We want our own self-propelled electric scissor lift for firms that fit out and service shops and warehouses. Two people ride it with their tools and drive it from the top. It works indoors on firm, level floors, so no fumes, and it charges overnight from a 230 V socket. The floor must rise to at least 7 m with 400 kg on it. It must also lengthen by 0.8 m to reach over obstacles, with 100 kg standing out there. Guard rails are 1.1 m high, as EN 280 asks.

It travels between storeys in goods lifts: door 1.3 m wide and 2.0 m high, car 2.75 m deep, 2.7 t allowed. Nobody wants to take it apart for that, though a few minutes' work by hand is fine. In the aisles it has to turn within an outside radius of 2.6 m. It needs 80 mm of ground clearance for sills, and it must hold itself, empty, on a 20 % loading ramp. People will drive it while it's up, so a wheel dropping into a floor pit must not tip it. If the lift's drive fails the floor must stay up, and if the power dies someone on the ground must be able to bring it down.

We'd build 3,000 a year, and hire fleets buy on price, so aim for a build cost of about 8,000 euros. We're a steel fabricator. There's no money for large press tools, and welders are the people we're shortest of.

**Design reasoning**

**What the goods lift and the ceiling ask**

The car limits length, width, folded height and mass. The ceiling sets the reach. I rate the floor at 454 kg, 113 kg of it on the lengthened part, which leaves a margin over the 400 and 100 kg asked.

The arms are worst loaded at the start of a lift. They then lie at 4.8°, so each newton on the deck spreads the top stage's feet with 1/tan 4.8° = 11.9 N. Stability is worst at full height.

**Four stages in a 2.75 m car**

Three stages would stow lower. At a steepest angle of 58° they need arms of (7,000 − 605 − 52)/(3 × sin 58°) = 2,493 mm for a 7 m floor. Chassis ends, ladder and lowering knob add 322 mm, which makes 2.82 m: too long. Steepened to 61° they would go in with only 11 mm to spare, and would still reach no higher than 7 m.

Four stages with 2,150 mm between end pins reach 7,916 mm at 58°, on a base still 1,134 mm long. The price is a higher stowed floor, at 1,292 mm. To limit that, the top arms are 6 mm channels that nest over the third stage, which saves about 88 mm.

The other arms are S355 tube, 120 x 80 inside and 120 x 60 outside. Walls run from 4 to 8 mm, heaviest in stage 3, which takes the cylinder's push.

**One cylinder to start the lift**

A cylinder for each pair of stages would double the bought cylinders and valves, so one cylinder pushes between inner frames 1 and 3. Pinned on the arms' centre lines it would gain only 330 mm of length per radian of arm angle at the start. Brackets put its pins 190 mm below and 140 mm above those lines. That gives 1,183 mm per radian, so it needs 3.6 times less force.

The floor then rises 7.25 mm per millimetre of stroke, and 454 kg costs 4.45 kN × 7.25 = 32 kN. I estimate another 58 kN for the machine's own parts. On an 85 mm bore, 90 kN is 159 bar; the lift relief stands at 200 bar, or 113 kN. The 56 mm rod would buckle at 126 kN even if the whole 2,786 mm between pins were rod.

A normally closed valve bolted to the barrel holds the oil if a hose bursts. A red knob at the front opens it by cable when the power is dead.

**Hinges without grease**

The stack's pins are 42CrMo4, quenched, tempered and ground, 40 mm in most joints and 30 mm at the top. They turn in PTFE-lined bushes. Welding pulls bores out of line, so the bosses are reamed in line afterwards. The front ends of the stack are pinned to chassis and deck; the rear ends slide on acetal blocks held in channels.

**One pump for lifting, driving and steering**

Electric wheel drives would need their own motors and controllers. The cost aim decides for a single 24 V, 3.3 kW pump that serves the lift cylinder, two front wheel motors and the steering. Four 6 V, 225 Ah batteries feed it, and a 25 A charger returns a full charge in 225/25 = 9 h plus the tail.

Springs close the rear brakes and oil opens them. They hold 2 × 1,000 N m/0.19 m = 10.5 kN. The empty machine pulls 23.9 kN × sin 11.3° = 4.7 kN on the ramp.

**Turning in an aisle**

If the inner wheel turned only 45°, the front corner would sweep 3.6 m. A through-rod cylinder and two short links turn the inner wheel 89° and the outer one 61°. The machine then pivots almost about its inner rear wheel, and the corner sweeps 2.36 m.

**Ground clearance that closes as it rises**

Skirts fixed 20 mm off the floor would catch every sill. So a hinged guard lies flat under each side, 100 mm up, while the stack is down. As the stack rises, a sprung plunger turns two cranks, and the guards swing down to 20 mm. The cranks' pins end behind catches, so the ground cannot fold the guards back. The stack presses the plunger through a 2 kN gas spring, which gives way if a guard is snagged.

A 20 mm drop across a 1,043 mm track tilts the machine 1.1°, which moves the raised floor 0.15 m sideways. Two people pushing 400 N at the rail, 9.0 m up, make 3.6 kN m. The machine's own weight resists with 23.9 kN × 0.52 m = 12.4 kN m. A load at the rail and the tilt's shift of every weight have still to be added. The belly plate is 25 mm thick to put 116 kg of that weight low down.

**A floor that lengthens and rails that fold**

A narrower deck rolls out 910 mm on four nylon wheels, 760 mm apart when it is out. A sprung pin locks it.

With the rails up the machine stands 2,415 mm high, too tall for the door. Loose rails would get lost, so they fold inward on bolts in slotted sockets, once twelve ball lock pins are pulled and the control box is lifted off. The sockets then stand highest: 1,292 + 513 = 1,805 mm.

**Few welders, no press tools**

- **Plate work** is laser-cut and folded where a fold saves a weld. Each side plate gets its top flange on the brake, and each steering yoke is one folded 20 mm plate. Bends get an inside radius of 1.2 to 1.6 times the thickness.
- **Arms** are sawn stock tube, and roll-formed channel in the top stage, with through holes. Bosses stand proud of them to leave room for the bead.
- **Rails** are bent from 34 mm tube to one radius of 100 mm.
- **Wheel centres** are ductile iron castings, since a pattern costs far less than press tools. A step on the rim lets the lathe grip them. Hard rubber and then a non-marking tread are cured on.
- **Pivot bolts** for the guards, their linkage and the trays are one pattern, 14 to a machine. At 42,000 a year, cold heading pays.
- **Bought** are the cylinders, wheel motors, brakes, power unit, batteries, controls, latches, bushes and nylon wheels.

**Order of assembly**

The chassis is welded, painted and reamed before anything is fitted. Grommets, ground controls and other small fittings go on first, then steering, brakes and wheels, then the guards, then the loaded trays, which swing out for service. The stack is pinned stage by stage while folded, with the lift cylinder after stage 3. The deck is pinned on and gets its rear rails and gate, the extension is rolled in, and the other rails and the ladder follow. Hoses and cables are then laid, and the machine is filled, bled and load tested.

**Check against the brief**

- Floor height: met, 7,916 mm against 7,000.
- Load: missed until the top arms' lugs are lengthened and the lift has pressure to spare, as the weak spots explain. The floor is rated 454 kg with 113 kg on the extension, which is to be tested. I estimate 237 MPa in the arms with the load off centre, a factor of 1.5 under yield.
- Longer floor: met, 910 mm against 800.
- Rails: drawn 1,101 mm over the grip tape at the gate and the extension, against 1,100. Bending and welding tolerances can eat that 1 mm, so they must be added up and the rails raised to suit. Over the 80 mm wide sill at the extension's rear edge, rails of the same height would leave 1,092 mm. The main rails, which guard that spot, are therefore 10 mm taller, and stand 1,102 mm over it. The extension's side rails dip at their rear ends, where the main rails stand outside them.
- Goods lift: met in size and mass. 2,472 mm long (limit 2,750), 1,186 mm wide over hinge and bolt heads (1,300), 1,805 mm folded (2,000), 2,437 kg (2,700). Folding within a few minutes is to be timed.
- Turning radius: met, 2.36 m against 2.6.
- Ground clearance: met, 100 mm under the folded guards against 80.
- Ramp: brake torque is enough; tyre grip, worst with the braked wheels uphill, is to be tested.
- Wheel in a pit, failed lift drive, lowering without power: provided for, to be tested.
- Overnight charge: 9 h plus the tail, to be tested.
- Cost: not costed. One pump, one lift cylinder, stock tube and shared parts serve it, but parts and hours must be summed against 8,000 euros before release.
- Press tools: met, our plate is only cut and folded. Welders: the weld hours for 3,000 a year have to be worked out.

Weak spots, of which the toe boards, the lift pressure and the lugs stay open:
- The stowed floor is a high climb. Steps 320 mm apart would exceed the 300 mm that EN 280 allows, so the upper two divide the climb from the first step evenly: (1,292 − 400)/3 = 297 mm.
- The main deck's toe boards stand 150 mm over the steel floor but 149 mm over the tape, and the extension's only 141 mm over the sill. EN 280 asks for 150 mm, so they must grow by at least 1 and 9 mm.
- With friction, the rated load may need up to 198 bar, close under the relief. That is no proof that it lifts: the cylinder needs a larger bore, and its rod a new buckling sum.
- The weld toes at the top arms' lugs may locally reach yield. They could then crack under a raised floor, so the lugs must be lengthened to spread the load; a fatigue calculation has to set the length and a cycling test prove it, at the cost of some weight.
- The lanyard anchors are for restraint, not for arresting a fall.

I haven't yet drawn the longer lugs, the larger bore, the taller toe boards or the raised rails, so the model below lacks them. They hold up its release, the lugs above all, because they carry people.

design.py (build123d, millimetres) builds the pieces and their assembly, and ends with product, the parts list, where each made piece names the folder of its shop programs. Its other words: bodies: what moves as one, the first standing still; joins: how the copies of a body hold; joints: a tree, each at 0 in the pose drawn; stops: copies that meet at the end of a range; loops: pins that close a linkage; couples: gears, screws, belts and cables; followers: pushed along until they touch; rolls: how it runs on the floor; springs: their two ends; cables: drawn only; order: each copy with the way it comes from, and how far; show: about six seconds of the product at work; along: threaded on before the wire is fixed; carries: the load of its use; yearly: how many are made in a year; spec: the ratings, loads, sizes and flows of such a product. Part 1 of 5:

FILE: design.py
"""Self-propelled electric scissor lift, 454 kg to a floor height of 7.9 m. The steered end is -x."""
from math import acos, asin, atan2, cos, degrees, dist, hypot, radians, sin, sqrt, tan

from build123d import *


# Sheet, plate and fits
THIN, DECK_T, FLOOR_T, SKIN, FRAME_T, PLATE, STOUT, HEAVY, SLAB = 3, 5, 4, 6, 10, 12, 15, 20, 25
BEND_R = {THIN: 4, DECK_T: 6, SKIN: 8, HEAVY: 32}  # inside radius by thickness
RUN, WELD_FIT, FLOAT = 0.05, 0.4, 0.5  # play of a pin, of a boss in its hole, and along a pivot
SIDES = (-1, 1)

# Scissor stack
ARM, ARM_H, ARM_END = 2150, 120, 48  # between end pins, depth, beyond a pin
ANGLE = 40
STACK_REST, STACK_REST_X, TOP_REST_H, TOP_REST_X, REST_BAR_X = (HEAVY, 44, 60), 50, 27, 1870, 850  # the stowed stack lies on these
STOWED = degrees(asin(2 * (ARM_H + STACK_REST[2]) / ARM)) / 2
PIVOT_X, PIVOT_Z = -1030, 605
INNER_W, INNER_Y, OUTER_W, OUTER_Y = 80, 185, 60, 295
INNER_WALLS, OUTER_WALLS = (5, 5, 8), (4, 6, 8)  # by stage; stage 3 takes the cylinder's push
HANG_HOLE, HANG_X, DOUBLER = 18, 805, (315, 285, 45)  # doubler: its two tips, the notch between them, half its depth
PIN, BOSS, SEAT, TOP_PIN, TOP_BOSS, TOP_SEAT = 40, 60, 44, 30, 48, 34
BUSH_L, TOP_BUSH_L, NOSE_BUSH_L, BUSH_WALL, SEAT_L, TUBE_BORE, BRACE_WALL = 40, 26, 16, 2, 42, 42, 10
BOSS_IN, BOSS_MID, BOSS_OUT = 125, 240, 356  # from the middle plane
OUTER_BOSS_Y = BOSS_MID + BUSH_WALL + FLOAT
PIN_Y, CROSS_PIN, CROSS_PIN_Y = 354, 8, 345
TOP_L, TOP_LIFT, TOP_PLAY, TOP_HOLE, TOP_HOLE_X = 1890, 84, 3, 50, 1060  # the top arms are channels that nest over stage 3
TOP_TILT = degrees(asin(TOP_LIFT / (ARM / 2)))
TOP_CENTRE = (ARM / 2 * cos(radians(TOP_TILT)), TOP_LIFT)
NOSE_PIN, NOSE_R, UPPER_AXLE = (ARM, 80), 30, 50
BRACKET_Y, BRACE_X = 96, 880
LOWER_BRACE = (ARM - BRACE_X, -10)  # dropped, so that the stowed cylinder clears it
BARREL_PIN, ROD_PIN, BRACKET_FOOT, RAM_BOSS_Y, RAM_CROSS_Y = (1845, -190), (375, 140), -240, 130, 118
ANGLE_SENSOR, ANGLE_SENSOR_AT, ANGLE_SENSOR_BOLTS = (110, 70, 38), (1725, -225), ((-30, 22), (30, 22))
VALVE, VALVE_Z, VALVE_BOLT, VALVE_THREAD, RELEASE_PULL = (110, 70, 38), 140, (40, 25), 16, 8  # on the barrel's port
BAR_D, BAR_AT, COVER_X, PRESSER_X = 30, ((290, 35), (545, 35)), (100, 240), (540, 630)
# The presser is a gas spring, which gives way if a guard is snagged; screwed in or out, it sets the guards' lift
PRESSER_D, PRESSER_L, PRESSER_ROD, PRESSER_STROKE, PRESSER_Z, PRESSER_SEAT = 28, 82, 12, 40, -30, 2
PROP_L, PROP_W, PROP_EYE, PROP_BAR_X = 550, 40, 45, 450
BLOCK_L, BLOCK_W, BLOCK_CORNER, BLOCK_CHAMFER, BLOCK_FIT, BLOCK_PLAY = 80, 30, 8, 5, 0.3, 1  # play: all round, in a welded and painted track
LOWER_BLOCK, UPPER_BLOCK = (PIN, 32, 85), (UPPER_AXLE, 48, 46)  # axle, and the block's height above and below it
# Lift cylinder: bore, rod, tube, closed length, stroke, eye bore, eye, eye width
LIFT_RAM = (85, 56, 97, 1586, 1200, SEAT, 70, 175)

# Chassis
HALF_W, FRONT_X, REAR_X, TOP_Z, SILL_Z, BELLY_Z = 585, -1130, 1150, 640, 127, 115
INSIDE_Y, BED_Z = HALF_W - SKIN, PIVOT_Z - LOWER_BLOCK[2]
UNDER_Z = BED_Z - FRAME_T
WELL_Z, TAIL_Z, ARCH_R = 488, 415, 205
WEB_Y, BULKHEAD_X, PIT_Y = 190, 680, 175
BULKHEAD_EDGE = ((558, BELLY_Z), (565, 118), (571, 128), (INSIDE_Y, 128), (INSIDE_Y, UNDER_Z))  # the guard swings round its corner
LUG_Y, LUG_BOLT_Z, LUG_THREAD, TRACK_X = 320, 612, 22, 50
HOSE_HOLE, HOSE_Z, WEB_HOLE_X, BULKHEAD_HOLE_Z = 80, 450, -300, 370
DRAIN_D, DRAIN_X = 30, (-350, 1060)  # in the belly plate, at each end of the trough between the webs
AXLE_X, TYRE_D, TYRE_W, RIM_D, HUB_Z, HUB_L = 925, 380, 127, 286, -55, 60
SHAFT, TAPER, TAPER_L, KEY, KEYWAY = 35, 0.1, 58, 6, 18.9  # conical shaft end ISO/R 775, 35 long series, with its M20 x 1.5 nut
AXLE_Z, STEP_D, STEP_L = TYRE_D / 2, RIM_D - 2, 22  # the lathe grips the rim by its step
TYRE_LAYERS = (0, 166), (166, TYRE_D)  # base and tread, by radius; cured one after the other
DISH = ((44, HUB_Z), (47, -90, 10), (128, -90, 30), (135, 0))  # as cast, from the hub to the rim
WHEEL_BACK = ((132, -TYRE_W), (130, -106, 8), (48, -106, 5), (46, HUB_Z - HUB_L))
MOUNT_Y, PILOT, MOTOR_BOLT, MOTOR_FLANGE = 445, 82.55, 147.6 / sqrt(8), 15  # SAE wheel mount, four bolts on a 147.6 circle
MOTOR, BRAKE, AXLE_SLOT = (105, 135), (120, 150), 50  # diameter and length; the brake's shaft goes up a slot in its plate
MOUNT_Z = MOUNT_Y - HEAVY - HALF_W  # the motor's flange, from the wheel's outer face
YOKE_W, YOKE_Z, YOKE_Y, KINGPIN_Y, COLLAR_H = 320, 420, 570, 515, 10
LASH_D, LASH_Y, RELEASE_AT, DOWN_SENSOR_AT = 40, 460, (-290, 403), (-480, 635)
GROUND_AT, GROUND_PANEL, GROUND_DEEP, GROUND_WELL, GROUND_STOP_X = (-440, 435), (200, 100, 112, 35), 60, -21, 55  # on the far side

# Steering: a through-rod cylinder and two links turn the inner wheel 89 degrees and the outer one 61
KING_D, KING_BUSH_WALL, KING_BUSH_L, HOUSING_D, HOUSING_L, STAY_Z = 60, 2.5, 32.5, 80, 148, 560
STEER_ARM, STEER_LINK, STEER_PIN, STEER_COLLAR, KINGPIN_SPIGOT, STEER_SPIGOT, LINK_SEAT = (130, 27), 160, 20, 20, 30, 16, 23
STEER_X, STEER_BORE, STEER_ROD, STEER_TUBE, STEER_HALF, STEER_STROKE = -AXLE_X - 80, 63, 50, 73, 205, 270
STEER_Z, STEER_PORT_Y, STEER_BOLT, FORK = YOKE_Z + STEER_COLLAR + HEAVY / 2, 180, (30, 100), 20
FORK_Y = KINGPIN_Y + STEER_ARM[1] - sqrt(STEER_LINK**2 - (STEER_X + AXLE_X + STEER_ARM[0]) ** 2)
HOUSING_Z = YOKE_Z + COLLAR_H + KING_BUSH_WALL

# Doors and trays
SEAM, DOOR_X, DOOR_Z, DOOR_LATCH_AT, DOOR_HINGE_Z = 3, (-585, -277), (185, 505), (-548, 352), 307
TRAY_X, TRAY_Z, TRAY_LATCH_AT = (-190, 605), (130, 460), (548, 333)
TRAY_HINGE, TRAY_LUG_Z, TRAY_SEAM, PLUG_AT, PLUG_SCREW = (-217, 566), (226, 395), 6, (440, 430), 25
HINGE_POST_X, REST_X, FUSE_Y, FUSE_SCREW, FUSE_H = -241, 450, -85, 35, 30
PAN_X, PAN_L, PAN_W, PAN_H, PAN_Z, PAN_T = 180, 660, 374, 135, 141, 5
RAMP_Y, RAMP_DROP, RAMP_SCREWS, PAD_WASHER = (WEB_Y + 35, WEB_Y + 85), 7, ((WEB_Y + 22, 125), (WEB_Y + 62, 125)), 1.6
PAN_Y, PAN_FLOOR = INSIDE_Y - PAN_W / 2, PAN_Z + PAN_T
UNIT_X, UNIT_Y, TIE_X, BATTERY, BATTERY_GAP = 265, 100, 52, (260, 180, 250), 12  # GC2 case
TERMINAL, CABINET = (85, 55, BATTERY[2] + 22), (90, 260, 160)
# Latches: face length, face height, screw pitches, reach of the bolt
TRAY_LATCH, DOOR_LATCH, GATE_LATCH, LATCH_THROW = (90, 66, 38, 43, 18), (55, 20, 22, 30, 12), (55, 20, 22, 30, 92), 18
HINGE_L, HINGE_HOLE, DOOR_HINGE, GATE_HINGE = 100, (20, 30), (30, 5), (50, 8)  # width of a leaf, radius of the knuckle
PLASTIC_THREAD = 18  # depth of the M6 holes in plastic
# Pivot bolts: a lock nut clamps the fixed plate against the shoulder
PIVOT_D, PIVOT_FIT, PIVOT_HOLE, PIVOT_PLAY, PIVOT_SEAT, TRAY_BUSH_WALL = 16, 0.1, 16.4, 2, 12.4, 1
PIVOT_SHANK, PIVOT_THREAD, PIVOT_HEAD, PIVOT_KEY = 28, 20, (24, 9), 10

# Pothole guards
GUARD_Z, GUARD_HINGE, GUARD_SWING = (20, 125.5), (553, 132), 90
LINKAGE_X, CRANK_PIVOT, CRANK, CRANK_TAIL, CRANK_KINK, CRANK_BALL, DWELL = -434, (150, 345), 398, 100, 209, 32, 3
GUIDE_Z, SEAT_Z, JAW, STEM, GUARD_SPRING = (470, 540), 217, 62, 24, (4, 36, 120)  # wire, outside, fitted length
SENSOR_AT, SENSOR_L, SENSOR_GAP = (45, 405), 50, 3  # it sees the plunger's jaw when the guards are locked down
FINGER_PLAY = 2  # of the crank's pin, for the scatter of the weldments

# Ladder
LADDER_X, LADDER_Y, STEP_Z, LADDER_PLATE_Z, LADDER_BOLT = (1175, 1310), 190, (400, 697, 995), (330, 510), (110, 470)

# Platform; heights are from its floor
DECK_X, DECK_Y, TOE, SKIRT, LIP = (-1165, 1120), 575, 150, 105, 40
KEEPER_X, SLOT_X, SLOT_Z, CABLE_HOLE, GLAND_D, GLAND_NUT = (-280, 750), (-70, 1060), (-44, -28), (-890, 545), 16, 3
RIB_X, RIB_H, STRINGER, STRINGER_Y, STRINGER_THREAD, BEAM_HOLE = (-420, 120), 45, (30, 20), 190, 22, (230, -75)
PIN_DROP = FLOOR_T + FLOAT + UPPER_BLOCK[1]
RAIL_D, MID_D, RAIL_WALL, MAIN_WALL, RAIL_R, RAIL_Z, MAIN_RAIL_Z, MID_Z, LEG_Z, TIE_Z = 34, 27, 2.5, 3, 100, 1095, 1105, 590, 555, 930  # the main rails also guard the sill
EXT_X, EXT_Y, EXT_Z, EXT_LIP_Y, EXT_STROKE = (-2052, -535), 460, (6, 161), 505, 910
EXT_INSIDE, EXT_FLOOR_Z, SILL_W, GUSSET_Y = EXT_Y - SKIN, EXT_Z[0] + FLOOR_T, 80, 350
POST, POST_WALL, POST_Y, POST_H, POST_BOLT_Z, SLEEVE_D, FRONT_POST_D, FRONT_POST_Y = 40, 3, 295, 1120, (25, 130), 15, 30, 235
# The rails fold inward, each on bolts in two slotted sockets: first the front, then the extension's sides, the rear and the main sides.
# Sockets: square tube, its wall and foot, the pivot's height, the post, and how far over the pivot a pin locks it
MAIN_SOCKET, EXT_SOCKET = (45, 4, 0, 415, RAIL_D, 80), (45, 4, EXT_Z[0], 200, RAIL_D, 80)
GATE_SOCKET, FRONT_SOCKET = (50, 4, 0, 340, POST, 0), (40, 3, EXT_FLOOR_Z, 100, FRONT_POST_D, 0)
SOCKET_RIM, POST_TAIL, POST_OFFSET, RAIL_HOLE, WEEP_Z = 18, 12, 5, 8.2, 10  # a post stands off centre, so that its tail can swing
RAIL_GRIP, TIE_GRIP, TIE_GAP, PIN_NOSE = 50, 80, 11, 8  # ball lock pins
MAIN_POST_X = DECK_X[0] + STOUT + MAIN_SOCKET[0] / 2, DECK_X[1] - GATE_SOCKET[0] / 2 - POST_OFFSET
EXT_POST_X, EXT_KNEE = (EXT_X[0] + FRONT_SOCKET[0] / 2 + POST_OFFSET, -555), ((-745, RAIL_Z), (-555, 720))
MAIN_Y, EXT_RAIL_Y = DECK_Y - DECK_T - MAIN_SOCKET[0] / 2 - POST_OFFSET, EXT_Y + EXT_SOCKET[0] / 2 - POST_OFFSET  # fingers pass between them
BOW_Y, HOOP_Y, HORN_Y, FRONT_MID_D = MAIN_Y - RAIL_D - TIE_GAP, EXT_RAIL_Y - RAIL_D - TIE_GAP, EXT_LIP_Y + 10, 33.7
PANEL_X, PANEL_Y, MANUAL_AT, MANUAL_BOLT = EXT_POST_X[0] + RAIL_D / 2, (-290, 175), (-50, 595), (98, 75)
CONTROL_Y, CONTROL_W, CONTROL_Z, CONTROL_SCREWS, STICK_X, STOP_X = -200, 174, 770, ((30, -20), (70, -20)), 85, 120
CONTROL_GUARD_Z, LEDGE, TONGUE = (-45, 150), (90, (-80, -45), FLOOR_T), (83, (-70, 60), THIN)  # the box drops in behind a tongue
ROLLER_D, ROLLER_W, ROLLER_PIN, ROLLER_STANDOFF, ROLLER_BOLTS = 142, 26, 20, 74, ((-30, 36), (30, -36))
FRONT_ROLLER, REAR_ROLLER = (-980, EXT_Z[1] - SKIN - ROLLER_D / 2), (-220, TOE - DECK_T - ROLLER_D / 2)
GLIDE, GLIDE_STEM = (18, 7.5), (8, 10)  # in the tip of each roller's axle; they guide the extension sideways
DECK_TAPE, EXT_TAPE, STEP_TAPE = (2200, 915, 1), (1360, 762, 1), (100, 360, 1)
STOP_SCREW_Z, STOP_HEAD = 50, 18
STOP_SCREW_X = [-1783 + k * (EXT_STROKE + PLATE + STOP_HEAD) for k in (0, 1)]
LOCK_AT, LOCK_D, LOCK_LOOP, LOCK_TIP, LOCK_LIFT = (-735, -487), 10, (80, 55), -12, 18
LOCK_TAB_Z, LOCK_SEAT_Z, LOCK_SPRING = (EXT_Z[0], 66), 90, (1.4, 16, 63)
LOCK_PINS_Z = (LOCK_SEAT_Z - 1.5, LOCK_TAB_Z[1] - LOCK_LIFT - 1.5)
GATE_Y, GATE_Z, GATE_HINGE_Y, GATE_HINGE_Z, GATE_LATCH_Y, ANCHOR_D, ANCHOR_LEG = 233, (20, 1085), 262, (510, 915), -160, 12, 60
POST_FACE = MAIN_POST_X[1] - POST / 2
GATE_X = POST_FACE + RAIL_D / 2

# Collared pins: spigot and its length, collar and its length, journal, length to the circlip
KINGPIN = (KINGPIN_SPIGOT, 14, 76, COLLAR_H, KING_D, HOUSING_L + 2 * KING_BUSH_WALL + FLOAT)
STEERING_PIN = (STEER_SPIGOT, 8, 32, STEER_COLLAR, STEER_PIN, HEAVY + FLOAT)
ROLLER_AXLE = (25, 6, 30, ROLLER_STANDOFF, ROLLER_PIN, ROLLER_W + FLOAT)
PIN_TIP, PIN_CHAMFER, SPIGOT_PLAY = 6, 1.5, 0.2

# Hexagons: across flats, head height, lock nut height
HEX = {8: (13, 5.3, 9.2), 10: (16, 6.4, 11.4), 12: (18, 7.5, 14.4), 20: (30, 12.5, 24)}
# Circlips DIN 471: groove diameter and width, ring thickness and width, lug height, plier hole, gap, grams
CIRCLIP = {20: (19, 1.3, 1.2, 2.6, 4, 2, 3.6, 1.3), 30: (28.6, 1.6, 1.5, 3.5, 5, 2, 4.2, 3.2), 60: (57, 2.15, 2, 5.8, 7.4, 2.5, 6.3, 13)}
BASE = (Align.CENTER, Align.CENTER, Align.MIN)
UP, DOWN, FORE, AFT, NEAR, FAR = (0, 0, 1), (0, 0, -1), (-1, 0, 0), (1, 0, 0), (0, -1, 0), (0, 1, 0)


def polar(origin, length, angle):
    return origin[0] + length * cos(radians(angle)), origin[1] + length * sin(radians(angle))


def heading(a, b):
    return degrees(atan2(b[1] - a[1], b[0] - a[0]))


def stowed_z(x, z):
    """How high the line at z along the stowed frame 1 lies over x."""
    return PIVOT_Z + (x - PIVOT_X) * tan(radians(STOWED)) + z / cos(radians(STOWED))


SPAN, RISE = polar((0, 0), ARM, ANGLE)
TILT = (ANGLE, ANGLE, ANGLE, ANGLE - TOP_TILT)
INNER = [Pos(PIVOT_X, 0, PIVOT_Z + k * RISE) * Rot(0, -TILT[k], 0) for k in range(4)]
OUTER = [Pos(PIVOT_X + SPAN, 0, PIVOT_Z + k * RISE) * Rot(0, 0, 180) * Rot(0, -TILT[k], 0) for k in range(4)]
DECK_PIN = (OUTER[3] * Pos(NOSE_PIN[0], 0, NOSE_PIN[1])).position
DECK_SLIDER = (INNER[3] * Pos(NOSE_PIN[0], 0, NOSE_PIN[1])).position
DECK = Pos(0, 0, DECK_PIN.Z + PIN_DROP)

# The crank's pin swings the guard in the radial slot between finger and catch, then runs on behind the catch and locks it down.
CRANK_MID, CRANK_SPAN = heading(CRANK_PIVOT, GUARD_HINGE), dist(CRANK_PIVOT, GUARD_HINGE)
CRANK_SWING = degrees(asin(CRANK_SPAN / CRANK * sin(radians(GUARD_SWING / 2)))) - GUARD_SWING / 2
CRANK_DOWN, CRANK_UP = CRANK_MID - CRANK_SWING - DWELL, CRANK_MID + CRANK_SWING
CRANK_PIN, TAIL_END = polar(CRANK_PIVOT, CRANK, CRANK_DOWN), polar(CRANK_PIVOT, CRANK_TAIL, CRANK_DOWN + CRANK_KINK)
PLUNGE = TAIL_END[1] - polar(CRANK_PIVOT, CRANK_TAIL, CRANK_UP + CRANK_KINK)[1]
CRANK_X, CAM_X = (LINKAGE_X - k * (PLATE + PIVOT_PLAY / 2) + PLATE / 2 for k in (1, 2))
PLUNGER_TOP = stowed_z(CRANK_X - PLATE / 2, PRESSER_Z - PRESSER_STROKE) + PLUNGE


# Features that many pieces share
def holes(d, *points):
    with Locations(*points):
        Circle(d / 2, mode=Mode.SUBTRACT)


def rect(xs, ys, r=0, mode=Mode.ADD):
    """A rectangle between two x and two y."""
    w, h = abs(xs[1] - xs[0]), abs(ys[1] - ys[0])
    with Locations((sum(xs) / 2, sum(ys) / 2)):
        RectangleRounded(w, h, r, mode=mode) if r else Rectangle(w, h, mode=mode)


def window(xs, ys, r=0):
    rect(xs, ys, r, Mode.SUBTRACT)


def block(xs, ys, zs, mode=Mode.ADD):
    with Locations((sum(xs) / 2, sum(ys) / 2, sum(zs) / 2)):
        Box(*(abs(b - a) for a, b in (xs, ys, zs)), mode=mode)


def round_bar(d, z0, z1, mode=Mode.ADD):
    with Locations((0, 0, (z0 + z1) / 2)):
        Cylinder(d / 2, abs(z1 - z0), mode=mode)


def hexagon(flats, z0, z1):
    with BuildSketch(Plane.XY.offset(z0)) as nut:
        RegularPolygon(flats / 2, 6, major_radius=False)
    extrude(nut.sketch, amount=z1 - z0)


def cross_holes(plane, d, *points):
    with BuildSketch(plane) as sketch:
        with Locations(*points):
            Circle(d / 2)
    extrude(sketch.sketch, amount=HALF_W * 5, both=True, mode=Mode.SUBTRACT)


def both(value):
    return -value, value


def grid(x, y):
    return [(a, b) for a in both(x) for b in both(y)]


def mirrored(*half):
    """The corners of an outline that is symmetric about x = 0."""
    return [*half, *((-x, y) for x, y in reversed(half) if x)]


def outline(*corners, mode=Mode.ADD):
    """A polygon; a corner with a third number is rounded to that radius."""
    with BuildSketch() as shape:
        with BuildLine():
            Polyline(*(c[:2] for c in corners), close=True)
        make_face()
        for x, y, r in (c for c in corners if len(c) == 3):
            fillet(shape.vertices().sort_by_distance((x, y, 0))[0], r)
    face = shape.face()
    add(face if face.normal_at().Z > 0 else -face, mode=mode)


def lug(centre, r, *corners):
    """A plate outline that runs from its corners, listed anticlockwise, round an eye."""
    leave, meet = (polar(centre, r, heading(centre, c) + way * degrees(acos(r / dist(centre, c)))) for c, way in ((corners[-1], 1), (corners[0], -1)))
    outline(*corners, leave, meet)
    with Locations(centre):
        Circle(r)


def folded(t, *middle):
    """The section of bent sheet, about the line through its middle."""
    with BuildSketch() as section:
        with BuildLine():
            FilletPolyline(*middle, radius=BEND_R[t] + t / 2)
        trace(line_width=t)
    add(section.sketch)


def groove(d, z, way=1):
    """The groove of a circlip whose near face lies at z."""
    floor, width = CIRCLIP[d][:2]
    with BuildSketch(Plane.XY.offset(z)) as ring:
        Circle(d)
        Circle(floor / 2, mode=Mode.SUBTRACT)
    extrude(ring.sketch, amount=way * width, mode=Mode.SUBTRACT)


def latch_holes(latch, centre, corners):
    window(*([c + e for e in both(size / 2 + FLOAT)] for c, size in zip(centre, latch)), 3)
    holes(6.6, *latch_screws(latch, centre, corners))


def latch_screws(latch, centre, corners):
    return [(centre[0] + a * latch[2], centre[1] + b * latch[3]) for a, b in corners]


TRAY_SCREWS, EDGE_SCREWS = ((-1, 1), (1, -1)), ((-1, -1), (-1, 1))
DOOR_HINGE_X = DOOR_X[1] - SEAM / 2
PLUG_SCREWS = [(PLUG_AT[0] + x, PLUG_AT[1]) for x in both(PLUG_SCREW)]
STEER_BOLTS = [(STEER_X + x, y) for x, y in grid(*STEER_BOLT)]
GROUND_SCREWS = latch_screws(GROUND_PANEL, GROUND_AT, grid(1, 1))
RIVETS = [(DOOR_HINGE_X + a, DOOR_HINGE_Z + b) for a, b in grid(*HINGE_HOLE)]

# Chassis
def make_side_plate(side):
    with BuildPart() as plate:
        with BuildSketch(Plane.YZ.offset(FRONT_X)):
            folded(SKIN, (0, SILL_Z), (0, TOP_Z - SKIN / 2), (-side * 47, TOP_Z - SKIN / 2))
        extrude(amount=REAR_X - FRONT_X)
        with BuildSketch(Plane.XZ):
            outline((FRONT_X, WELL_Z), (-672, WELL_Z, 85), (-712, SILL_Z), (FRONT_X, SILL_Z))  # front wheel well
            with Locations((AXLE_X, AXLE_Z)):
                Circle(ARCH_R)
            outline((AXLE_X - 20, AXLE_Z + ARCH_R - 1), (REAR_X, TAIL_Z), (REAR_X, SILL_Z), (AXLE_X - 20, SILL_Z))
            rect((TRAY_X[0] - TRAY_SEAM, TRAY_X[1] + SEAM), (0, TRAY_Z[1] + SEAM), 10)
            for z in TRAY_LUG_Z:
                rect((TRAY_HINGE[0] - 28, TRAY_X[0]), (z, z + 45))  # the tray's leaves swing out here
            rect([PIVOT_X + x for x in both(35)], (PIVOT_Z - 27, TOP_Z + 20), 8)  # way in for the base pin
            if side < 0:
                rect(DOOR_X, DOOR_Z, 15)
            else:
                rect(*([c + e for e in both(size / 2 + FLOAT)] for c, size in zip(GROUND_AT, GROUND_PANEL)), 3)
        extrude(amount=20, both=True, mode=Mode.SUBTRACT)
        if side < 0:
            cross_holes(Plane.XZ, 5.2, *RIVETS[2:])
        else:
            cross_holes(Plane.XZ, 6.6, *GROUND_SCREWS)
    return plate.part


def make_bed_plate():
    with BuildPart() as plate:
        with BuildSketch():
            rect((FRONT_X, REAR_X), both(INSIDE_Y))
            window((-BULKHEAD_X + 20, REAR_X - 50), both(PIT_Y), 30)
            holes(HOUSING_D + WELD_FIT, *((-AXLE_X, y) for y in both(KINGPIN_Y)))
            holes(13.5, *STEER_BOLTS)
        extrude(amount=FRAME_T)
    return plate.part


def make_front_plate():
    with BuildPart() as plate:
        with BuildSketch(Plane.YZ):
            outline(*mirrored((90, 370), (110, 425), (520, 425), (HALF_W, WELL_Z), (HALF_W, TOP_Z), (130, TOP_Z), (60, 590)))
            with Locations((0, 425)):
                SlotOverall(60, 36, rotation=90, mode=Mode.SUBTRACT)  # towing eye
            holes(LASH_D, *((y, 595) for y in both(LASH_Y)))  # lashing eyes
            holes(13.5, *((y, LUG_BOLT_Z) for y in both(LUG_Y)))
        extrude(amount=-STOUT)
    return plate.part


def make_rear_plate():
    with BuildPart() as plate:
        with BuildSketch(Plane.YZ):
            outline(*mirrored((WEB_Y + 20, BELLY_Z), (WEB_Y + 70, TAIL_Z), (INSIDE_Y, TAIL_Z), (INSIDE_Y, UNDER_Z)))
            holes(12, *((y, LADDER_BOLT[1]) for y in both(LADDER_BOLT[0])))
            holes(LASH_D, *((y, (TAIL_Z + UNDER_Z) / 2) for y in both(LASH_Y)))  # lashing eyes
        extrude(amount=-PLATE)
    return plate.part


def make_front_bulkhead():
    with BuildPart() as plate:
        with BuildSketch(Plane.YZ):
            outline(*mirrored(*BULKHEAD_EDGE))
            holes(PIVOT_SEAT, *((y, GUARD_HINGE[1]) for y in both(GUARD_HINGE[0])))
            holes(HOSE_HOLE, *((y, BULKHEAD_HOLE_Z) for y in both(WEB_Y / 2)))
        extrude(amount=FRAME_T / 2, both=True)
    return plate.part


def make_rear_bulkhead():
    with BuildPart() as plate:
        with BuildSketch(Plane.YZ):
            outline(*BULKHEAD_EDGE, (WEB_Y, UNDER_Z), (WEB_Y, BELLY_Z))
            holes(PIVOT_SEAT, GUARD_HINGE)
        extrude(amount=FRAME_T / 2, both=True)
    return plate.part


def make_web():
    with BuildPart() as web:
        with BuildSketch(Plane.XZ):
            rect((LINKAGE_X + PLATE, REAR_X - PLATE), (BELLY_Z + SLAB, UNDER_Z))
            holes(HOSE_HOLE, *((x, HOSE_Z) for x in (WEB_HOLE_X, AXLE_X)))
        extrude(amount=PLATE / 2, both=True)
    return web.part


def make_belly_plate():  # thick, as ballast
    with BuildPart() as plate:
        with BuildSketch():
            rect((LINKAGE_X + PLATE, REAR_X - PLATE), both(WEB_Y))
            holes(DRAIN_D, *((x, 0) for x in DRAIN_X))
        extrude(amount=SLAB)
    return plate.part


def make_axle_plate():
    with BuildPart() as plate:
        with BuildSketch(Plane.XZ):
            front = BULKHEAD_X + FRAME_T
            outline((front, BELLY_Z), (AXLE_X + 90, BELLY_Z, 30), (AXLE_X + 130, UNDER_Z), (front, UNDER_Z))
            holes(PILOT + 0.5, (AXLE_X, AXLE_Z))
            holes(12, *((AXLE_X + x, AXLE_Z + z) for x, z in grid(MOTOR_BOLT, MOTOR_BOLT)))
            window([AXLE_X + x for x in both(AXLE_SLOT / 2)], (0, AXLE_Z))
        extrude(amount=HEAVY / 2, both=True)
    return plate.part


def make_pivot_lug():
    with BuildPart() as plate:
        with BuildSketch(Plane.XZ):
            lug((PIVOT_X, PIVOT_Z), 45, (FRONT_X, TOP_Z - 5), (FRONT_X, BED_Z), (PIVOT_X + 90, BED_Z))
            holes(BOSS + WELD_FIT, (PIVOT_X, PIVOT_Z))
        extrude(amount=HEAVY / 2, both=True)
        with Locations(Plane.YZ.offset(FRONT_X) * Pos(0, LUG_BOLT_Z)):
            round_bar(12, 0, LUG_THREAD, Mode.SUBTRACT)
    return plate.part


def make_kingpin_stay():
    """Holds the top of the kingpin's housing."""
    with BuildPart() as plate:
        with BuildSketch():
            inner, back = LUG_Y + HEAVY / 2, 75 - AXLE_X
            outline((FRONT_X, inner), (PIVOT_X + 50, inner), (back, KINGPIN_Y - 60, 30), (back, INSIDE_Y), (FRONT_X, INSIDE_Y))
            holes(HOUSING_D + WELD_FIT, (-AXLE_X, KINGPIN_Y))
        extrude(amount=PLATE / 2, both=True)
    return plate.part


def make_centre_lug():
    with BuildPart() as plate:
        with BuildSketch(Plane.XZ):
            outline((PIVOT_X - 80, BED_Z), (PIVOT_X + 80, BED_Z), (PIVOT_X, PIVOT_Z + 125, 18))
            holes(PIN + 1, (PIVOT_X, PIVOT_Z))
        extrude(amount=HEAVY / 2, both=True)
    return plate.part


def make_track():
    with BuildPart() as track:
        with BuildSketch(Plane.YZ):
            roof = sum(LOWER_BLOCK[1:]) + 2 * BLOCK_PLAY + SKIN / 2
            folded(SKIN, (SKIN / 2, 0), (SKIN / 2, roof), (-BLOCK_W - BLOCK_PLAY - 5, roof))
        extrude(amount=(REAR_X - TRACK_X) / 2, both=True)
    return track.part


def make_stop_tab():
    with BuildPart() as tab:
        with BuildSketch(Plane.XZ):
            RectangleRounded(60, 40, 5)
        extrude(amount=SKIN / 2, both=True)
    return tab.part


def make_rest_bar():
    """Between the webs; the stowed stack's lower brackets lie on it."""
    web, top = WEB_Y - PLATE, stowed_z(REST_BAR_X, BRACKET_FOOT)
    with BuildPart() as bar:
        with BuildSketch(Plane.YZ):
            outline(*mirrored((web, UNDER_Z - 70), (web, UNDER_Z - 10), (BRACKET_Y + 30, top)))
        extrude(amount=HEAVY)
    return bar.part


def make_bracket(down, up):
    """About its M12 x 1 hole; it holds the down-limit sensor or the emergency lowering knob."""
    with BuildPart() as plate:
        with BuildSketch():
            outline((-20, -down), (20, -down), (20, up, 10), (-20, up, 10))
            holes(12, (0, 0))
        extrude(amount=-SKIN)
    return plate.part


SENSOR_BRACKET, RELEASE_BRACKET = (DOWN_SENSOR_AT[1] - BED_Z, 16), (55, 16)


def make_release_sleeve():
    with BuildPart() as sleeve:
        round_bar(12, 0, -40)
        hexagon(17, 0, 5)
        round_bar(6.1, -40, 5, Mode.SUBTRACT)
    return sleeve.part


def make_release_knob():
    with BuildPart() as knob:
        round_bar(30, 18, 32)
        fillet(knob.edges().filter_by(GeomType.CIRCLE), 5)
        round_bar(10, 5, 18)
        round_bar(6, -40, 5)
    return knob.part


def make_ground_panel():
    """On the back of the side plate, which lies from z = 0 up; its switches stand in a well."""
    length, height, screw_x, screw_y = GROUND_PANEL
    with BuildPart() as panel:
        block(both(screw_x + 10), both(height / 2 + 5), (0, -GROUND_DEEP))
        with BuildSketch():
            RectangleRounded(length, height, 3)
        extrude(amount=SKIN + 1)
        block(both(length / 2 - 8), both(height / 2 - 8), (GROUND_WELL, SKIN + 1), Mode.SUBTRACT)
        with Locations((-GROUND_STOP_X, 0, GROUND_WELL)):  # key switch
            round_bar(28, 0, 8)
            block(both(1), both(11), (8, 26))
        with Locations((-10, 0, GROUND_WELL)):  # up and down
            round_bar(6, 0, 22)
        with Locations((GROUND_STOP_X, 0, GROUND_WELL)):
            round_bar(18.2, 0, -20, Mode.SUBTRACT)
        with Locations(*grid(screw_x, screw_y)):
            round_bar(6, 0, -PLASTIC_THREAD, Mode.SUBTRACT)
    return panel.part


# Wheels and steering
RIM = ((RIM_D / 2, 0), (RIM_D / 2, STEP_L - TYRE_W), (STEP_D / 2, STEP_L - TYRE_W), (STEP_D / 2, -TYRE_W))


def make_wheel_centre():
    with BuildPart() as wheel:
        with BuildSketch(Plane.XZ):
            outline(((SHAFT - TAPER * HUB_L) / 2, HUB_Z), *DISH, *RIM, *WHEEL_BACK, (SHAFT / 2, HUB_Z - HUB_L))
        revolve(axis=Axis.Z)
        block((0, KEYWAY), both(KEY / 2), (0, -TYRE_W), Mode.SUBTRACT)  # keyway
    return wheel.part


def make_tyre(inside, outside):
    with BuildPart() as tyre:
        with BuildSketch(Plane.XZ):
            wall, tread = RIM_D / 2 + 6, TYRE_D / 2
            outline(*RIM[::-1], (wall, 0), (wall + 2, -3), (tread, -6, 14), (tread, 6 - TYRE_W, 14), (wall + 2, 3 - TYRE_W), (wall, -TYRE_W))
            rect((inside, outside), (0, -TYRE_W), mode=Mode.INTERSECT)
        revolve(axis=Axis.Z)
    return tyre.part


def make_wheel_unit(d, length):
    """The housing of a wheel motor or a brake."""
    with BuildPart() as unit:
        with BuildSketch(Plane.XY.offset(MOUNT_Z)):
            RectangleRounded(132, 132, 14)
            holes(13.5, *grid(MOTOR_BOLT, MOTOR_BOLT))
        extrude(amount=-MOTOR_FLANGE)
        round_bar(d, MOUNT_Z, MOUNT_Z - length)
        round_bar(PILOT, MOUNT_Z, HUB_Z - HUB_L - 5)
        block(both(30), (0, d / 2 + 7), (MOUNT_Z - length + 5, MOUNT_Z - length + 40))  # ports
        round_bar(45.1, MOUNT_Z, 0, Mode.SUBTRACT)
    return unit.part


def make_wheel_shaft():
    """The nut draws the hub tight on its cone."""
    big, small = HUB_Z - HUB_L, HUB_Z - HUB_L + TAPER_L
    with BuildPart() as shaft:
        round_bar(45, MOUNT_Z, big - 3)
        round_bar(SHAFT, big - 3, big)
        with Locations((0, 0, big)):
            Cone(SHAFT / 2, (SHAFT - TAPER * TAPER_L) / 2, TAPER_L, align=BASE)
        round_bar(20, small, HUB_Z + 31)
        block((0, KEYWAY - 0.3), both(KEY / 2 - 0.01), (big + 4, small - 4))
    return shaft.part


def make_yoke():
    """About its kingpin, the wheel toward +y; it has the steering pin's hole for either side."""
    leg, top = MOUNT_Y - HEAVY / 2 - KINGPIN_Y, YOKE_Z - HEAVY / 2
    with BuildPart() as yoke:
        with BuildSketch(Plane.YZ):
            folded(HEAVY, (leg, BELLY_Z), (leg, top), (YOKE_Y - KINGPIN_Y, top))
        extrude(amount=YOKE_W / 2, both=True)
        chamfer(yoke.edges().filter_by(Axis.Y).group_by(Axis.Z)[0], 70)
        cross_holes(Plane.XZ, PILOT + 0.5, (0, AXLE_Z))
        cross_holes(Plane.XZ, 12, *((a, AXLE_Z + b) for a, b in grid(MOTOR_BOLT, MOTOR_BOLT)))
        cross_holes(Plane.XY, KINGPIN_SPIGOT, (0, 0))
        cross_holes(Plane.XY, STEER_SPIGOT, *((x, STEER_ARM[1]) for x in both(STEER_ARM[0])))
    return yoke.part


def make_collared_pin(spigot, spigot_l, collar, collar_l, d, length):
    with BuildPart() as pin:
        round_bar(spigot - SPIGOT_PLAY, -spigot_l, 0)
        round_bar(collar, 0, collar_l)
        round_bar(d - RUN, collar_l, collar_l + length + PIN_TIP)
        chamfer(pin.edges().group_by(Axis.Z)[-1], PIN_CHAMFER)
        groove(d, collar_l + length)
    return pin.part


def make_steering_link():
    with BuildPart() as link:
        with BuildSketch():
            eyes = (0, 0), (STEER_LINK, 0)
            rect((0, STEER_LINK), both(13))
            with Locations(*eyes):
                Circle(FORK)
            holes(LINK_SEAT, *eyes)
        extrude(amount=HEAVY / 2, both=True)
    return link.part


def make_steering_barrel():
    """Along y, under its saddle."""
    saddle = UNDER_Z - STEER_Z
    with BuildPart() as barrel:
        Cylinder(STEER_TUBE / 2, 2 * STEER_HALF, rotation=(90, 0, 0))
        block(both(STEER_BOLT[0] + 15), both(STEER_BOLT[1] + 15), (20, saddle))
        for y in both(STEER_PORT_Y):
            block((0, STEER_TUBE / 2 + 12), (y - 15, y + 15), both(15))
        Cylinder(STEER_BORE / 2, STEER_STROKE + STEER_ROD, rotation=(90, 0, 0), mode=Mode.SUBTRACT)
        cross_holes(Plane.XZ, STEER_ROD + 0.1, (0, 0))
        with Locations(*grid(*STEER_BOLT)):
            round_bar(12, saddle, saddle - 22, Mode.SUBTRACT)
    return barrel.part


def make_steering_rod():
    """Along y, with its piston and a fork at each end."""
    with BuildPart() as rod:
        Cylinder(STEER_ROD / 2, 2 * (FORK_Y + FORK), rotation=(90, 0, 0))
        Cylinder(STEER_BORE / 2 - 0.05, STEER_ROD, rotation=(90, 0, 0))
        for s in SIDES:
            for zs in (both(HEAVY / 2 + FLOAT), (FORK, STEER_ROD), (-FORK, -STEER_ROD)):
                block(both(STEER_ROD), (s * (FORK_Y - FORK - 3), s * (FORK_Y + FORK)), zs, Mode.SUBTRACT)
        cross_holes(Plane.XY, STEER_PIN, *((0, y) for y in both(FORK_Y)))
    return rod.part


def ram_eye(way, seat, eye, width):
    with BuildSketch(Plane.XZ) as sketch:
        Circle(eye / 2)
        holes(seat, (0, 0))
    extrude(sketch.sketch, amount=width / 2, both=True)
    block(both(0.3 * eye), both(eye / 2), (way * 0.35 * eye, way * 0.6 * eye))


PORT_X, ROD_PORT_Z = LIFT_RAM[2] / 2 + 12, LIFT_RAM[3] - 1.9 * LIFT_RAM[6]
VALVE_PAD = Pos(PORT_X, 0, VALVE_Z) * Rot(0, 90, 0)


def make_barrel(bore, rod, tube, closed, stroke, seat, eye, width):
    """Along z from its pin, which lies along y; the ports face +x."""
    floor, gland = eye, closed - 0.9 * eye
    with BuildPart() as barrel:
        round_bar(tube, 0.6 * eye, gland)
        block((0, PORT_X), both(VALVE[1] / 2), [VALVE_Z + z for z in both(VALVE[0] / 2)])
        block((0, PORT_X), both(tube / 5), [ROD_PORT_Z + z for z in both(tube / 4)])
        with Locations(VALVE_PAD), Locations(*grid(*VALVE_BOLT)):
            round_bar(8, 0, -VALVE_THREAD, Mode.SUBTRACT)
        round_bar(bore, floor, floor + 0.8 * bore + stroke, Mode.SUBTRACT)
        round_bar(rod + 0.1, floor, gland, Mode.SUBTRACT)
        ram_eye(1, seat, eye, width)
    return barrel.part


def make_rod(bore, rod, tube, closed, stroke, seat, eye, width):
    """Along z, down from its pin."""
    with BuildPart() as ram:
        round_bar(bore - 0.1, eye - closed, eye - closed + 0.8 * bore)
        round_bar(rod, eye - closed, -0.6 * eye)
        ram_eye(-1, seat, eye, width)
    return ram.part


# Doors and trays
def make_service_door():
    with BuildPart() as door:
        with BuildSketch(Plane.XZ):
            rect((DOOR_X[0] + SEAM, DOOR_X[1] - SEAM), (DOOR_Z[0] + SEAM, DOOR_Z[1] - SEAM), 12)
            latch_holes(DOOR_LATCH, DOOR_LATCH_AT, EDGE_SCREWS)
            holes(5.2, *RIVETS[:2])
        extrude(amount=SKIN / 2, both=True)
    return door.part


def make_tray_door():
    with BuildPart() as door:
        with BuildSketch(Plane.XZ):
            rect(TRAY_X, TRAY_Z, 8)
            latch_holes(TRAY_LATCH, TRAY_LATCH_AT, TRAY_SCREWS)
            window((397, 546), (187, 256), 6)  # reaches the charger or the ground controls
            window((428, 483), (319, 342), 6)
            window((507, 563), (424, 442), 6)
            holes(6.6, *PLUG_SCREWS)
        extrude(amount=SKIN / 2, both=True)
    return door.part


def make_tray_pan():  # open toward -y
    x, y, floor = PAN_L / 2 - PAN_T / 2, PAN_W / 2, PAN_T / 2
    inside = BEND_R[PAN_T] + PAN_T
    with BuildPart() as pan:
        with BuildSketch(Plane.XZ.offset(y)):
            folded(PAN_T, (-x, PAN_H), (-x, floor), (x, floor), (x, PAN_H))
        extrude(amount=inside + 5 - PAN_W)
        with BuildSketch(Plane.YZ):
            folded(PAN_T, (0, floor), (y - floor, floor), (y - floor, PAN_H))
        extrude(amount=PAN_L / 2 - inside - 5, both=True)
        cross_holes(Plane.XY, 9, *grid(UNIT_X, UNIT_Y))
        cross_holes(Plane.XY, 11, *((x, 0) for x in both(TIE_X)))
    return pan.part


def make_tray_cheek():
    """Leads the pan's weight into the hinge leaves."""
    top, inner = TRAY_LUG_Z[1] + 25, INSIDE_Y - PAN_W + 55
    with BuildPart() as cheek:
        with BuildSketch(Plane.YZ):
            outline((inner, PAN_Z + 18), (INSIDE_Y, PAN_Z + 18), (INSIDE_Y, top), (INSIDE_Y - 65, top), (inner, PAN_Z + PAN_H - 10))
        extrude(amount=SKIN / 2, both=True)
    return cheek.part


def make_hinge_post():
    with BuildPart() as post:
        with BuildSketch(Plane.YZ):
            outline((INSIDE_Y, 150), (INSIDE_Y, UNDER_Z), (INSIDE_Y - 70, UNDER_Z), (INSIDE_Y - 70, 200), (INSIDE_Y - 20, 150))
        extrude(amount=PLATE / 2, both=True)
    return post.part


def make_ramp(start, top, hole):
    """The shut tray rides up on a plastic ramp, which is screwed to a lower one of steel."""
    with BuildPart() as ramp:
        with BuildSketch(Plane.YZ):
            outline((start, BELLY_Z), (RAMP_Y[1], BELLY_Z), (RAMP_Y[1], top - RAMP_DROP), (RAMP_Y[0], top), (start, top))
            holes(hole, *RAMP_SCREWS)
        extrude(amount=PLATE / 2, both=True)
    return ramp.part


TRAY_REST, TRAY_PAD = (WEB_Y, PAN_Z - 4, 6), (WEB_Y + 8, PAN_Z - FLOAT, 6.6)


def make_tray_lug():
    """About the hinge, the side plate toward -y."""
    with BuildPart() as plate:
        with BuildSketch():
            face, post = TRAY_HINGE[1] - INSIDE_Y, HINGE_POST_X - TRAY_HINGE[0]
            outline((post, face), (19, face), (19, 22, 12), (post, 40))
            holes(PIVOT_SEAT, (0, 0))
        extrude(amount=PLATE / 2, both=True)
    return plate.part


def make_tray_leaf():
    with BuildPart() as leaf:
        with BuildSketch():
            face, end = TRAY_HINGE[1] - INSIDE_Y, PAN_X - PAN_L / 2 - SKIN - TRAY_HINGE[0]
            lug((0, 0), 17, (TRAY_X[0] - TRAY_HINGE[0], face), (end, face), (end, 40))
            holes(PIVOT_D + 2 * TRAY_BUSH_WALL, (0, 0))
        extrude(amount=PLATE / 2, both=True)
    return leaf.part


def make_hold_down():
    with BuildPart() as bar:
        with BuildSketch():
            RectangleRounded(60, 300, 8)
            holes(11, (0, 0))
            holes(6.6, *((0, FUSE_Y + y) for y in both(FUSE_SCREW)))
        extrude(amount=SKIN)
    return bar.part


def make_fuse_holder():
    with BuildPart() as holder:
        Box(40, 100, FUSE_H, align=BASE)
        fillet(holder.edges().filter_by(Axis.Z), 6)
        with Locations(*((0, y) for y in both(FUSE_SCREW))):
            round_bar(6, 0, PLASTIC_THREAD, Mode.SUBTRACT)
    return holder.part

def make_battery():
    with BuildPart() as battery:
        Box(*BATTERY, align=BASE)
        for s in SIDES:
            with Locations((s * TERMINAL[0], s * TERMINAL[1], BATTERY[2])):
                Cylinder(9, TERMINAL[2] - BATTERY[2], align=BASE)
        block(both(90), both(15), (BATTERY[2], BATTERY[2] + 15))  # vent caps
    return battery.part


def tapped_feet(*points):
    with Locations(*points):
        round_bar(8, 0, 18, Mode.SUBTRACT)


def make_cabinet():
    """The case of the charger and of the ground controller."""
    with BuildPart() as case:
        Box(*CABINET, align=BASE)
        with Locations((0, 0, CABINET[2])), GridLocations(18, 0, 4, 1):
            Box(8, CABINET[1] - 80, 30, mode=Mode.SUBTRACT)  # fins
        tapped_feet(*((0, y) for y in both(UNIT_Y)))
    return case.part


def make_power_unit():
    """About the middle of its tray: tank, valve block, pump and motor."""
    with BuildPart() as unit:
        block((-315, -110), both(165), (0, 240))
        fillet(unit.edges().filter_by(Axis.Z), 20)
        with Locations((-215, 0)):
            round_bar(50, 240, 265)  # filler and breather
        block((-110, -10), both(110), (0, 220))
        block((-10, 120), both(50), (0, 40))
        with BuildSketch(Plane.YZ.offset(-10)):
            with Locations((0, 110)):
                Circle(82)
        extrude(amount=215)
        tapped_feet(*((-UNIT_X, y) for y in both(UNIT_Y)), (TIE_X, 0))
    return unit.part


def make_disconnect():
    with BuildPart() as plug:
        block(both(36), both(20), (0, -28))
        with Locations(*((x, 0) for x in both(PLUG_SCREW))):
            round_bar(6, 0, -PLASTIC_THREAD, Mode.SUBTRACT)
    return plug.part


def make_latch_body(length, height, screw_x, screw_y, reach):
    """On the back of its door, which lies from z = 0 up; the bolt shoots toward +x."""
    with BuildPart() as body:
        block(both(length / 2 + 5), both(screw_y + 8), (0, -20))
        with BuildSketch():
            RectangleRounded(length, height, 3)
        extrude(amount=SKIN + 1)
        block((-length / 2 + 6, -length / 2 + 14 + LATCH_THROW), both(height / 2 - 3), (-11.2, SKIN + 1), Mode.SUBTRACT)
        block((-length / 2 + 6, length), both(7.2), (-11.2, -0.8), Mode.SUBTRACT)
        with Locations(*grid(screw_x, screw_y)):
            round_bar(6, 0, -PLASTIC_THREAD, Mode.SUBTRACT)
    return body.part


def make_latch_bolt(length, height, screw_x, screw_y, reach):
    tail, tip = -length / 2 + 6 + LATCH_THROW, length / 2 + 5 + reach
    with BuildPart() as bolt:
        with BuildSketch(Plane.XZ):
            outline((tail, -11), (tip - 9, -11), (tip, -2), (tip, -1), (tail, -1))  # only the bevel meets the frame
        extrude(amount=7, both=True)
        block((tail, tail + 8), both(height / 2 - 3.2), (-11, SKIN))  # finger pull
    return bolt.part


def make_hinge_leaf(side, width, r, riveted=False):
    """The pin lies along y, over the face z = 0; the leaf with the pin lies toward +x."""
    knuckles = [(-HINGE_L / 2, -20.2), (20.2, HINGE_L / 2)] if side > 0 else [(-20, 20)]
    with BuildPart() as leaf:
        block((side * (r + 0.5), side * width), both(HINGE_L / 2), (0, THIN))
        for y0, y1 in knuckles:
            block((0, side * width), (y0, y1), (0, THIN))
            with Locations(Pos(0, 0, r) * Rot(-90, 0, 0)):
                round_bar(2 * r, y0, y1)
        with Locations(Pos(0, 0, r) * Rot(-90, 0, 0)):
            round_bar(r, -21, 21) if side > 0 else round_bar(r + 0.1, -21, 21, Mode.SUBTRACT)
        if riveted:
            cross_holes(Plane.XY, 5.2, *((side * HINGE_HOLE[0], y) for y in both(HINGE_HOLE[1])))
    return leaf.part


# Pothole guards
def make_guard():
    with BuildPart() as guard:
        with BuildSketch(Plane.XZ):
            outline((-735, GUARD_Z[0]), (705, GUARD_Z[0]), (725, GUARD_Z[1]), (-710, GUARD_Z[1]))  # the nose clears the steered tyre
        extrude(amount=PLATE / 2, both=True)
    return guard.part


def make_guard_lug():
    with BuildPart() as plate:
        with BuildSketch(Plane.YZ):
            lug(GUARD_HINGE, 17, (HALF_W - PLATE, 60), (HALF_W - PLATE, 116))
            holes(PIVOT_HOLE, GUARD_HINGE)
        extrude(amount=PLATE / 2, both=True)
    return plate.part


def slot_edge(r, side):
    angle = CRANK_MID + 180 + GUARD_SWING / 2
    return polar(polar(GUARD_HINGE, r, angle), PIVOT_D / 2 + (FINGER_PLAY if side > 0 else FLOAT), angle - side * 90)


def make_guard_finger():
    with BuildPart() as plate:
        with BuildSketch(Plane.YZ):
            outline((HALF_W - PLATE, 105), (HALF_W - PLATE, 122), (535, 160, 20), (445, 128, 8), (*slot_edge(104, 1), 5), slot_edge(40, 1))
        extrude(amount=PLATE / 2, both=True)
    return plate.part


def make_guard_catch():
    with BuildPart() as plate:
        with BuildSketch(Plane.YZ):
            lock = polar(CRANK_PIVOT, CRANK + PIVOT_D / 2 + FLOAT, CRANK_DOWN - 2)
            outline((HALF_W - PLATE, 40), (HALF_W - PLATE, 90), slot_edge(40, -1), (*slot_edge(86, -1), 5), (*lock, 5), (470, 50, 8))
        extrude(amount=PLATE / 2, both=True)
    return plate.part


def make_crank_plate():
    with BuildPart() as plate:
        with BuildSketch(Plane.YZ):
            outline(*mirrored((WEB_Y, BELLY_Z), (WEB_Y, UNDER_Z), (50, UNDER_Z), (30, GUIDE_Z[1] + 20)))
            window(both(22), (SEAT_Z - FRAME_T, SEAT_Z + GUARD_SPRING[2] + FRAME_T + 20))
            holes(PIVOT_SEAT, *((0, z) for z in GUIDE_Z), *((y, CRANK_PIVOT[1]) for y in both(CRANK_PIVOT[0])))
            holes(12, SENSOR_AT)
        extrude(amount=PLATE)
    return plate.part


def make_spring_seat(jaw=0):
    """With jaws it is the spring's cap, which lifts the cranks' tails."""
    with BuildPart() as seat:
        with BuildSketch():
            rect((-20, LINKAGE_X + PLATE - CRANK_X), both(20 if jaw else 21.8))
            if jaw:
                rect((-20, PLATE / 2 - 1), both(jaw))
            window(both(PLATE / 2 + FLOAT), both(STEM / 2 + FLOAT))
        extrude(amount=FRAME_T)
    return seat.part


def make_crank():
    tail = polar((0, 0), CRANK_TAIL, CRANK_KINK)
    with BuildPart() as crank:
        with BuildSketch(Plane.YZ):
            SlotCenterPoint((CRANK / 2, 0), (CRANK, 0), 38)
            SlotCenterPoint((tail[0] / 2, tail[1] / 2), tail, 22)
            with Locations(tail):
                Circle(CRANK_BALL / 2)
            holes(PIVOT_HOLE, (0, 0))
            holes(PIVOT_SEAT, (CRANK, 0))
        extrude(amount=PLATE / 2, both=True)
    return crank.part


def make_plunger():
    shoulder, jaw = SEAT_Z + GUARD_SPRING[2] + FRAME_T, TAIL_END[1] + CRANK_BALL / 2
    with BuildPart() as plunger:
        with BuildSketch(Plane.YZ):
            rect(both(JAW), (jaw, jaw + 30), 5)
            rect(both(22), (shoulder, jaw))
            rect(both(22), (jaw, PLUNGER_TOP), 12)
            rect(both(STEM / 2), (SEAT_Z - 16, shoulder))  # guides the spring
            window(both(PIVOT_HOLE / 2), (GUIDE_Z[0] - PIVOT_D / 2, GUIDE_Z[1] + PLUNGE + 1 + PIVOT_D / 2), PIVOT_D / 2)
        extrude(amount=PLATE / 2, both=True)
    return plunger.part


def make_pivot_bolt():
    return make_screw(12, PIVOT_SHANK, *PIVOT_HEAD, PIVOT_KEY, PIVOT_D - PIVOT_FIT, PLATE + PIVOT_PLAY)


def make_sensor():
    """Its face lies at z = 0; the nut locks it behind its plate."""
    with BuildPart() as sensor:
        round_bar(12, 0, -SENSOR_L)
        hexagon(17, -PLATE - 3, 1 - PLATE)
    return sensor.part


def make_spring(wire, outer, length):
    with BuildPart() as spring:
        round_bar(outer, 0, length)
        round_bar(outer - 2 * wire, 0, length, Mode.SUBTRACT)
    return spring.part


# Ladder
def make_ladder_side():
    (front, back), top = LADDER_X, STEP_Z[2]
    with BuildPart() as side:
        with BuildSketch(Plane.XZ):
            outline((front, 300), (back, 300, 20), (back, top + 10, 20), (front, top + 85, 25), (front, LADDER_PLATE_Z[1] + 10),
                    (REAR_X + PLATE, LADDER_PLATE_Z[1] - 10), (REAR_X + PLATE, LADDER_PLATE_Z[0] + 10))
            holes(26, (front + 28, top + 33))
            for z in STEP_Z[1:]:
                outline((front + 20, z - 48, 8), (back - 12, z - 48, 8), (front + 20, z - 225, 12), mode=Mode.SUBTRACT)
        extrude(amount=SKIN / 2, both=True)
    return side.part


def make_step():
    with BuildPart() as step:
        with BuildSketch(Plane.XZ):
            x = (LADDER_X[1] - LADDER_X[0]) / 2 - 8
            folded(THIN, (-x, -35), (-x, -THIN / 2), (x, -THIN / 2), (x, -35))
        extrude(amount=LADDER_Y - SKIN / 2, both=True)
    return step.part


def make_ladder_plate():
    with BuildPart() as plate:
        with BuildSketch(Plane.YZ):
            rect(both(LADDER_Y + 15), LADDER_PLATE_Z, 10)
            holes(13.5, *((y, LADDER_BOLT[1]) for y in both(LADDER_BOLT[0])))
        extrude(amount=PLATE)
    return plate.part


# Scissor stack
def make_arm(width, wall):
    """About its middle pin."""
    with BuildPart() as arm:
        with BuildSketch(Plane.YZ):
            RectangleRounded(width, ARM_H, 2 * wall)
            RectangleRounded(width - 2 * wall, ARM_H - 2 * wall, wall, mode=Mode.SUBTRACT)
        extrude(amount=ARM / 2 + ARM_END, both=True)
        cross_holes(Plane.XZ, BOSS + WELD_FIT, (-ARM / 2, 0), (0, 0), (ARM / 2, 0))
        cross_holes(Plane.XZ, HANG_HOLE, (HANG_X, 0))
    return arm.part


def make_doubler():
    """On the foot of the lowest outer arm, about its pin."""
    tip, notch, z = DOUBLER
    with BuildPart() as plate:
        with BuildSketch(Plane.XZ):
            outline((-z, -z), (tip, -z), (notch, 0, 15), (tip, z), (-z, z))
            holes(BOSS + WELD_FIT, (0, 0))
        extrude(amount=SKIN / 2, both=True)
    return plate.part


def make_prop():
    """About its eye. It is swung over its cross tube and hangs; the stack is then lowered until the fork sits on the tube below."""
    seat = BOSS / 2 + FLOAT
    with BuildPart() as prop:
        with BuildSketch(Plane.XZ):
            half = (0, PROP_W / 2), (70 - PROP_L, PROP_W / 2), (30 - PROP_L, PROP_EYE + 3), (-35 - PROP_L, PROP_EYE + 3), (-35 - PROP_L, seat + 10), (-10 - PROP_L, seat), (-PROP_L, seat)
            outline(*half, *((x, -z) for x, z in reversed(half)))
            Circle(PROP_EYE)
            holes(2 * seat, (0, 0), (-PROP_L, 0))
        extrude(amount=HEAVY / 2, both=True)
    return prop.part


TOP_INNER_W, TOP_OUTER_W = (w + 2 * (TOP_PLAY + SKIN) for w in (INNER_W, OUTER_W))
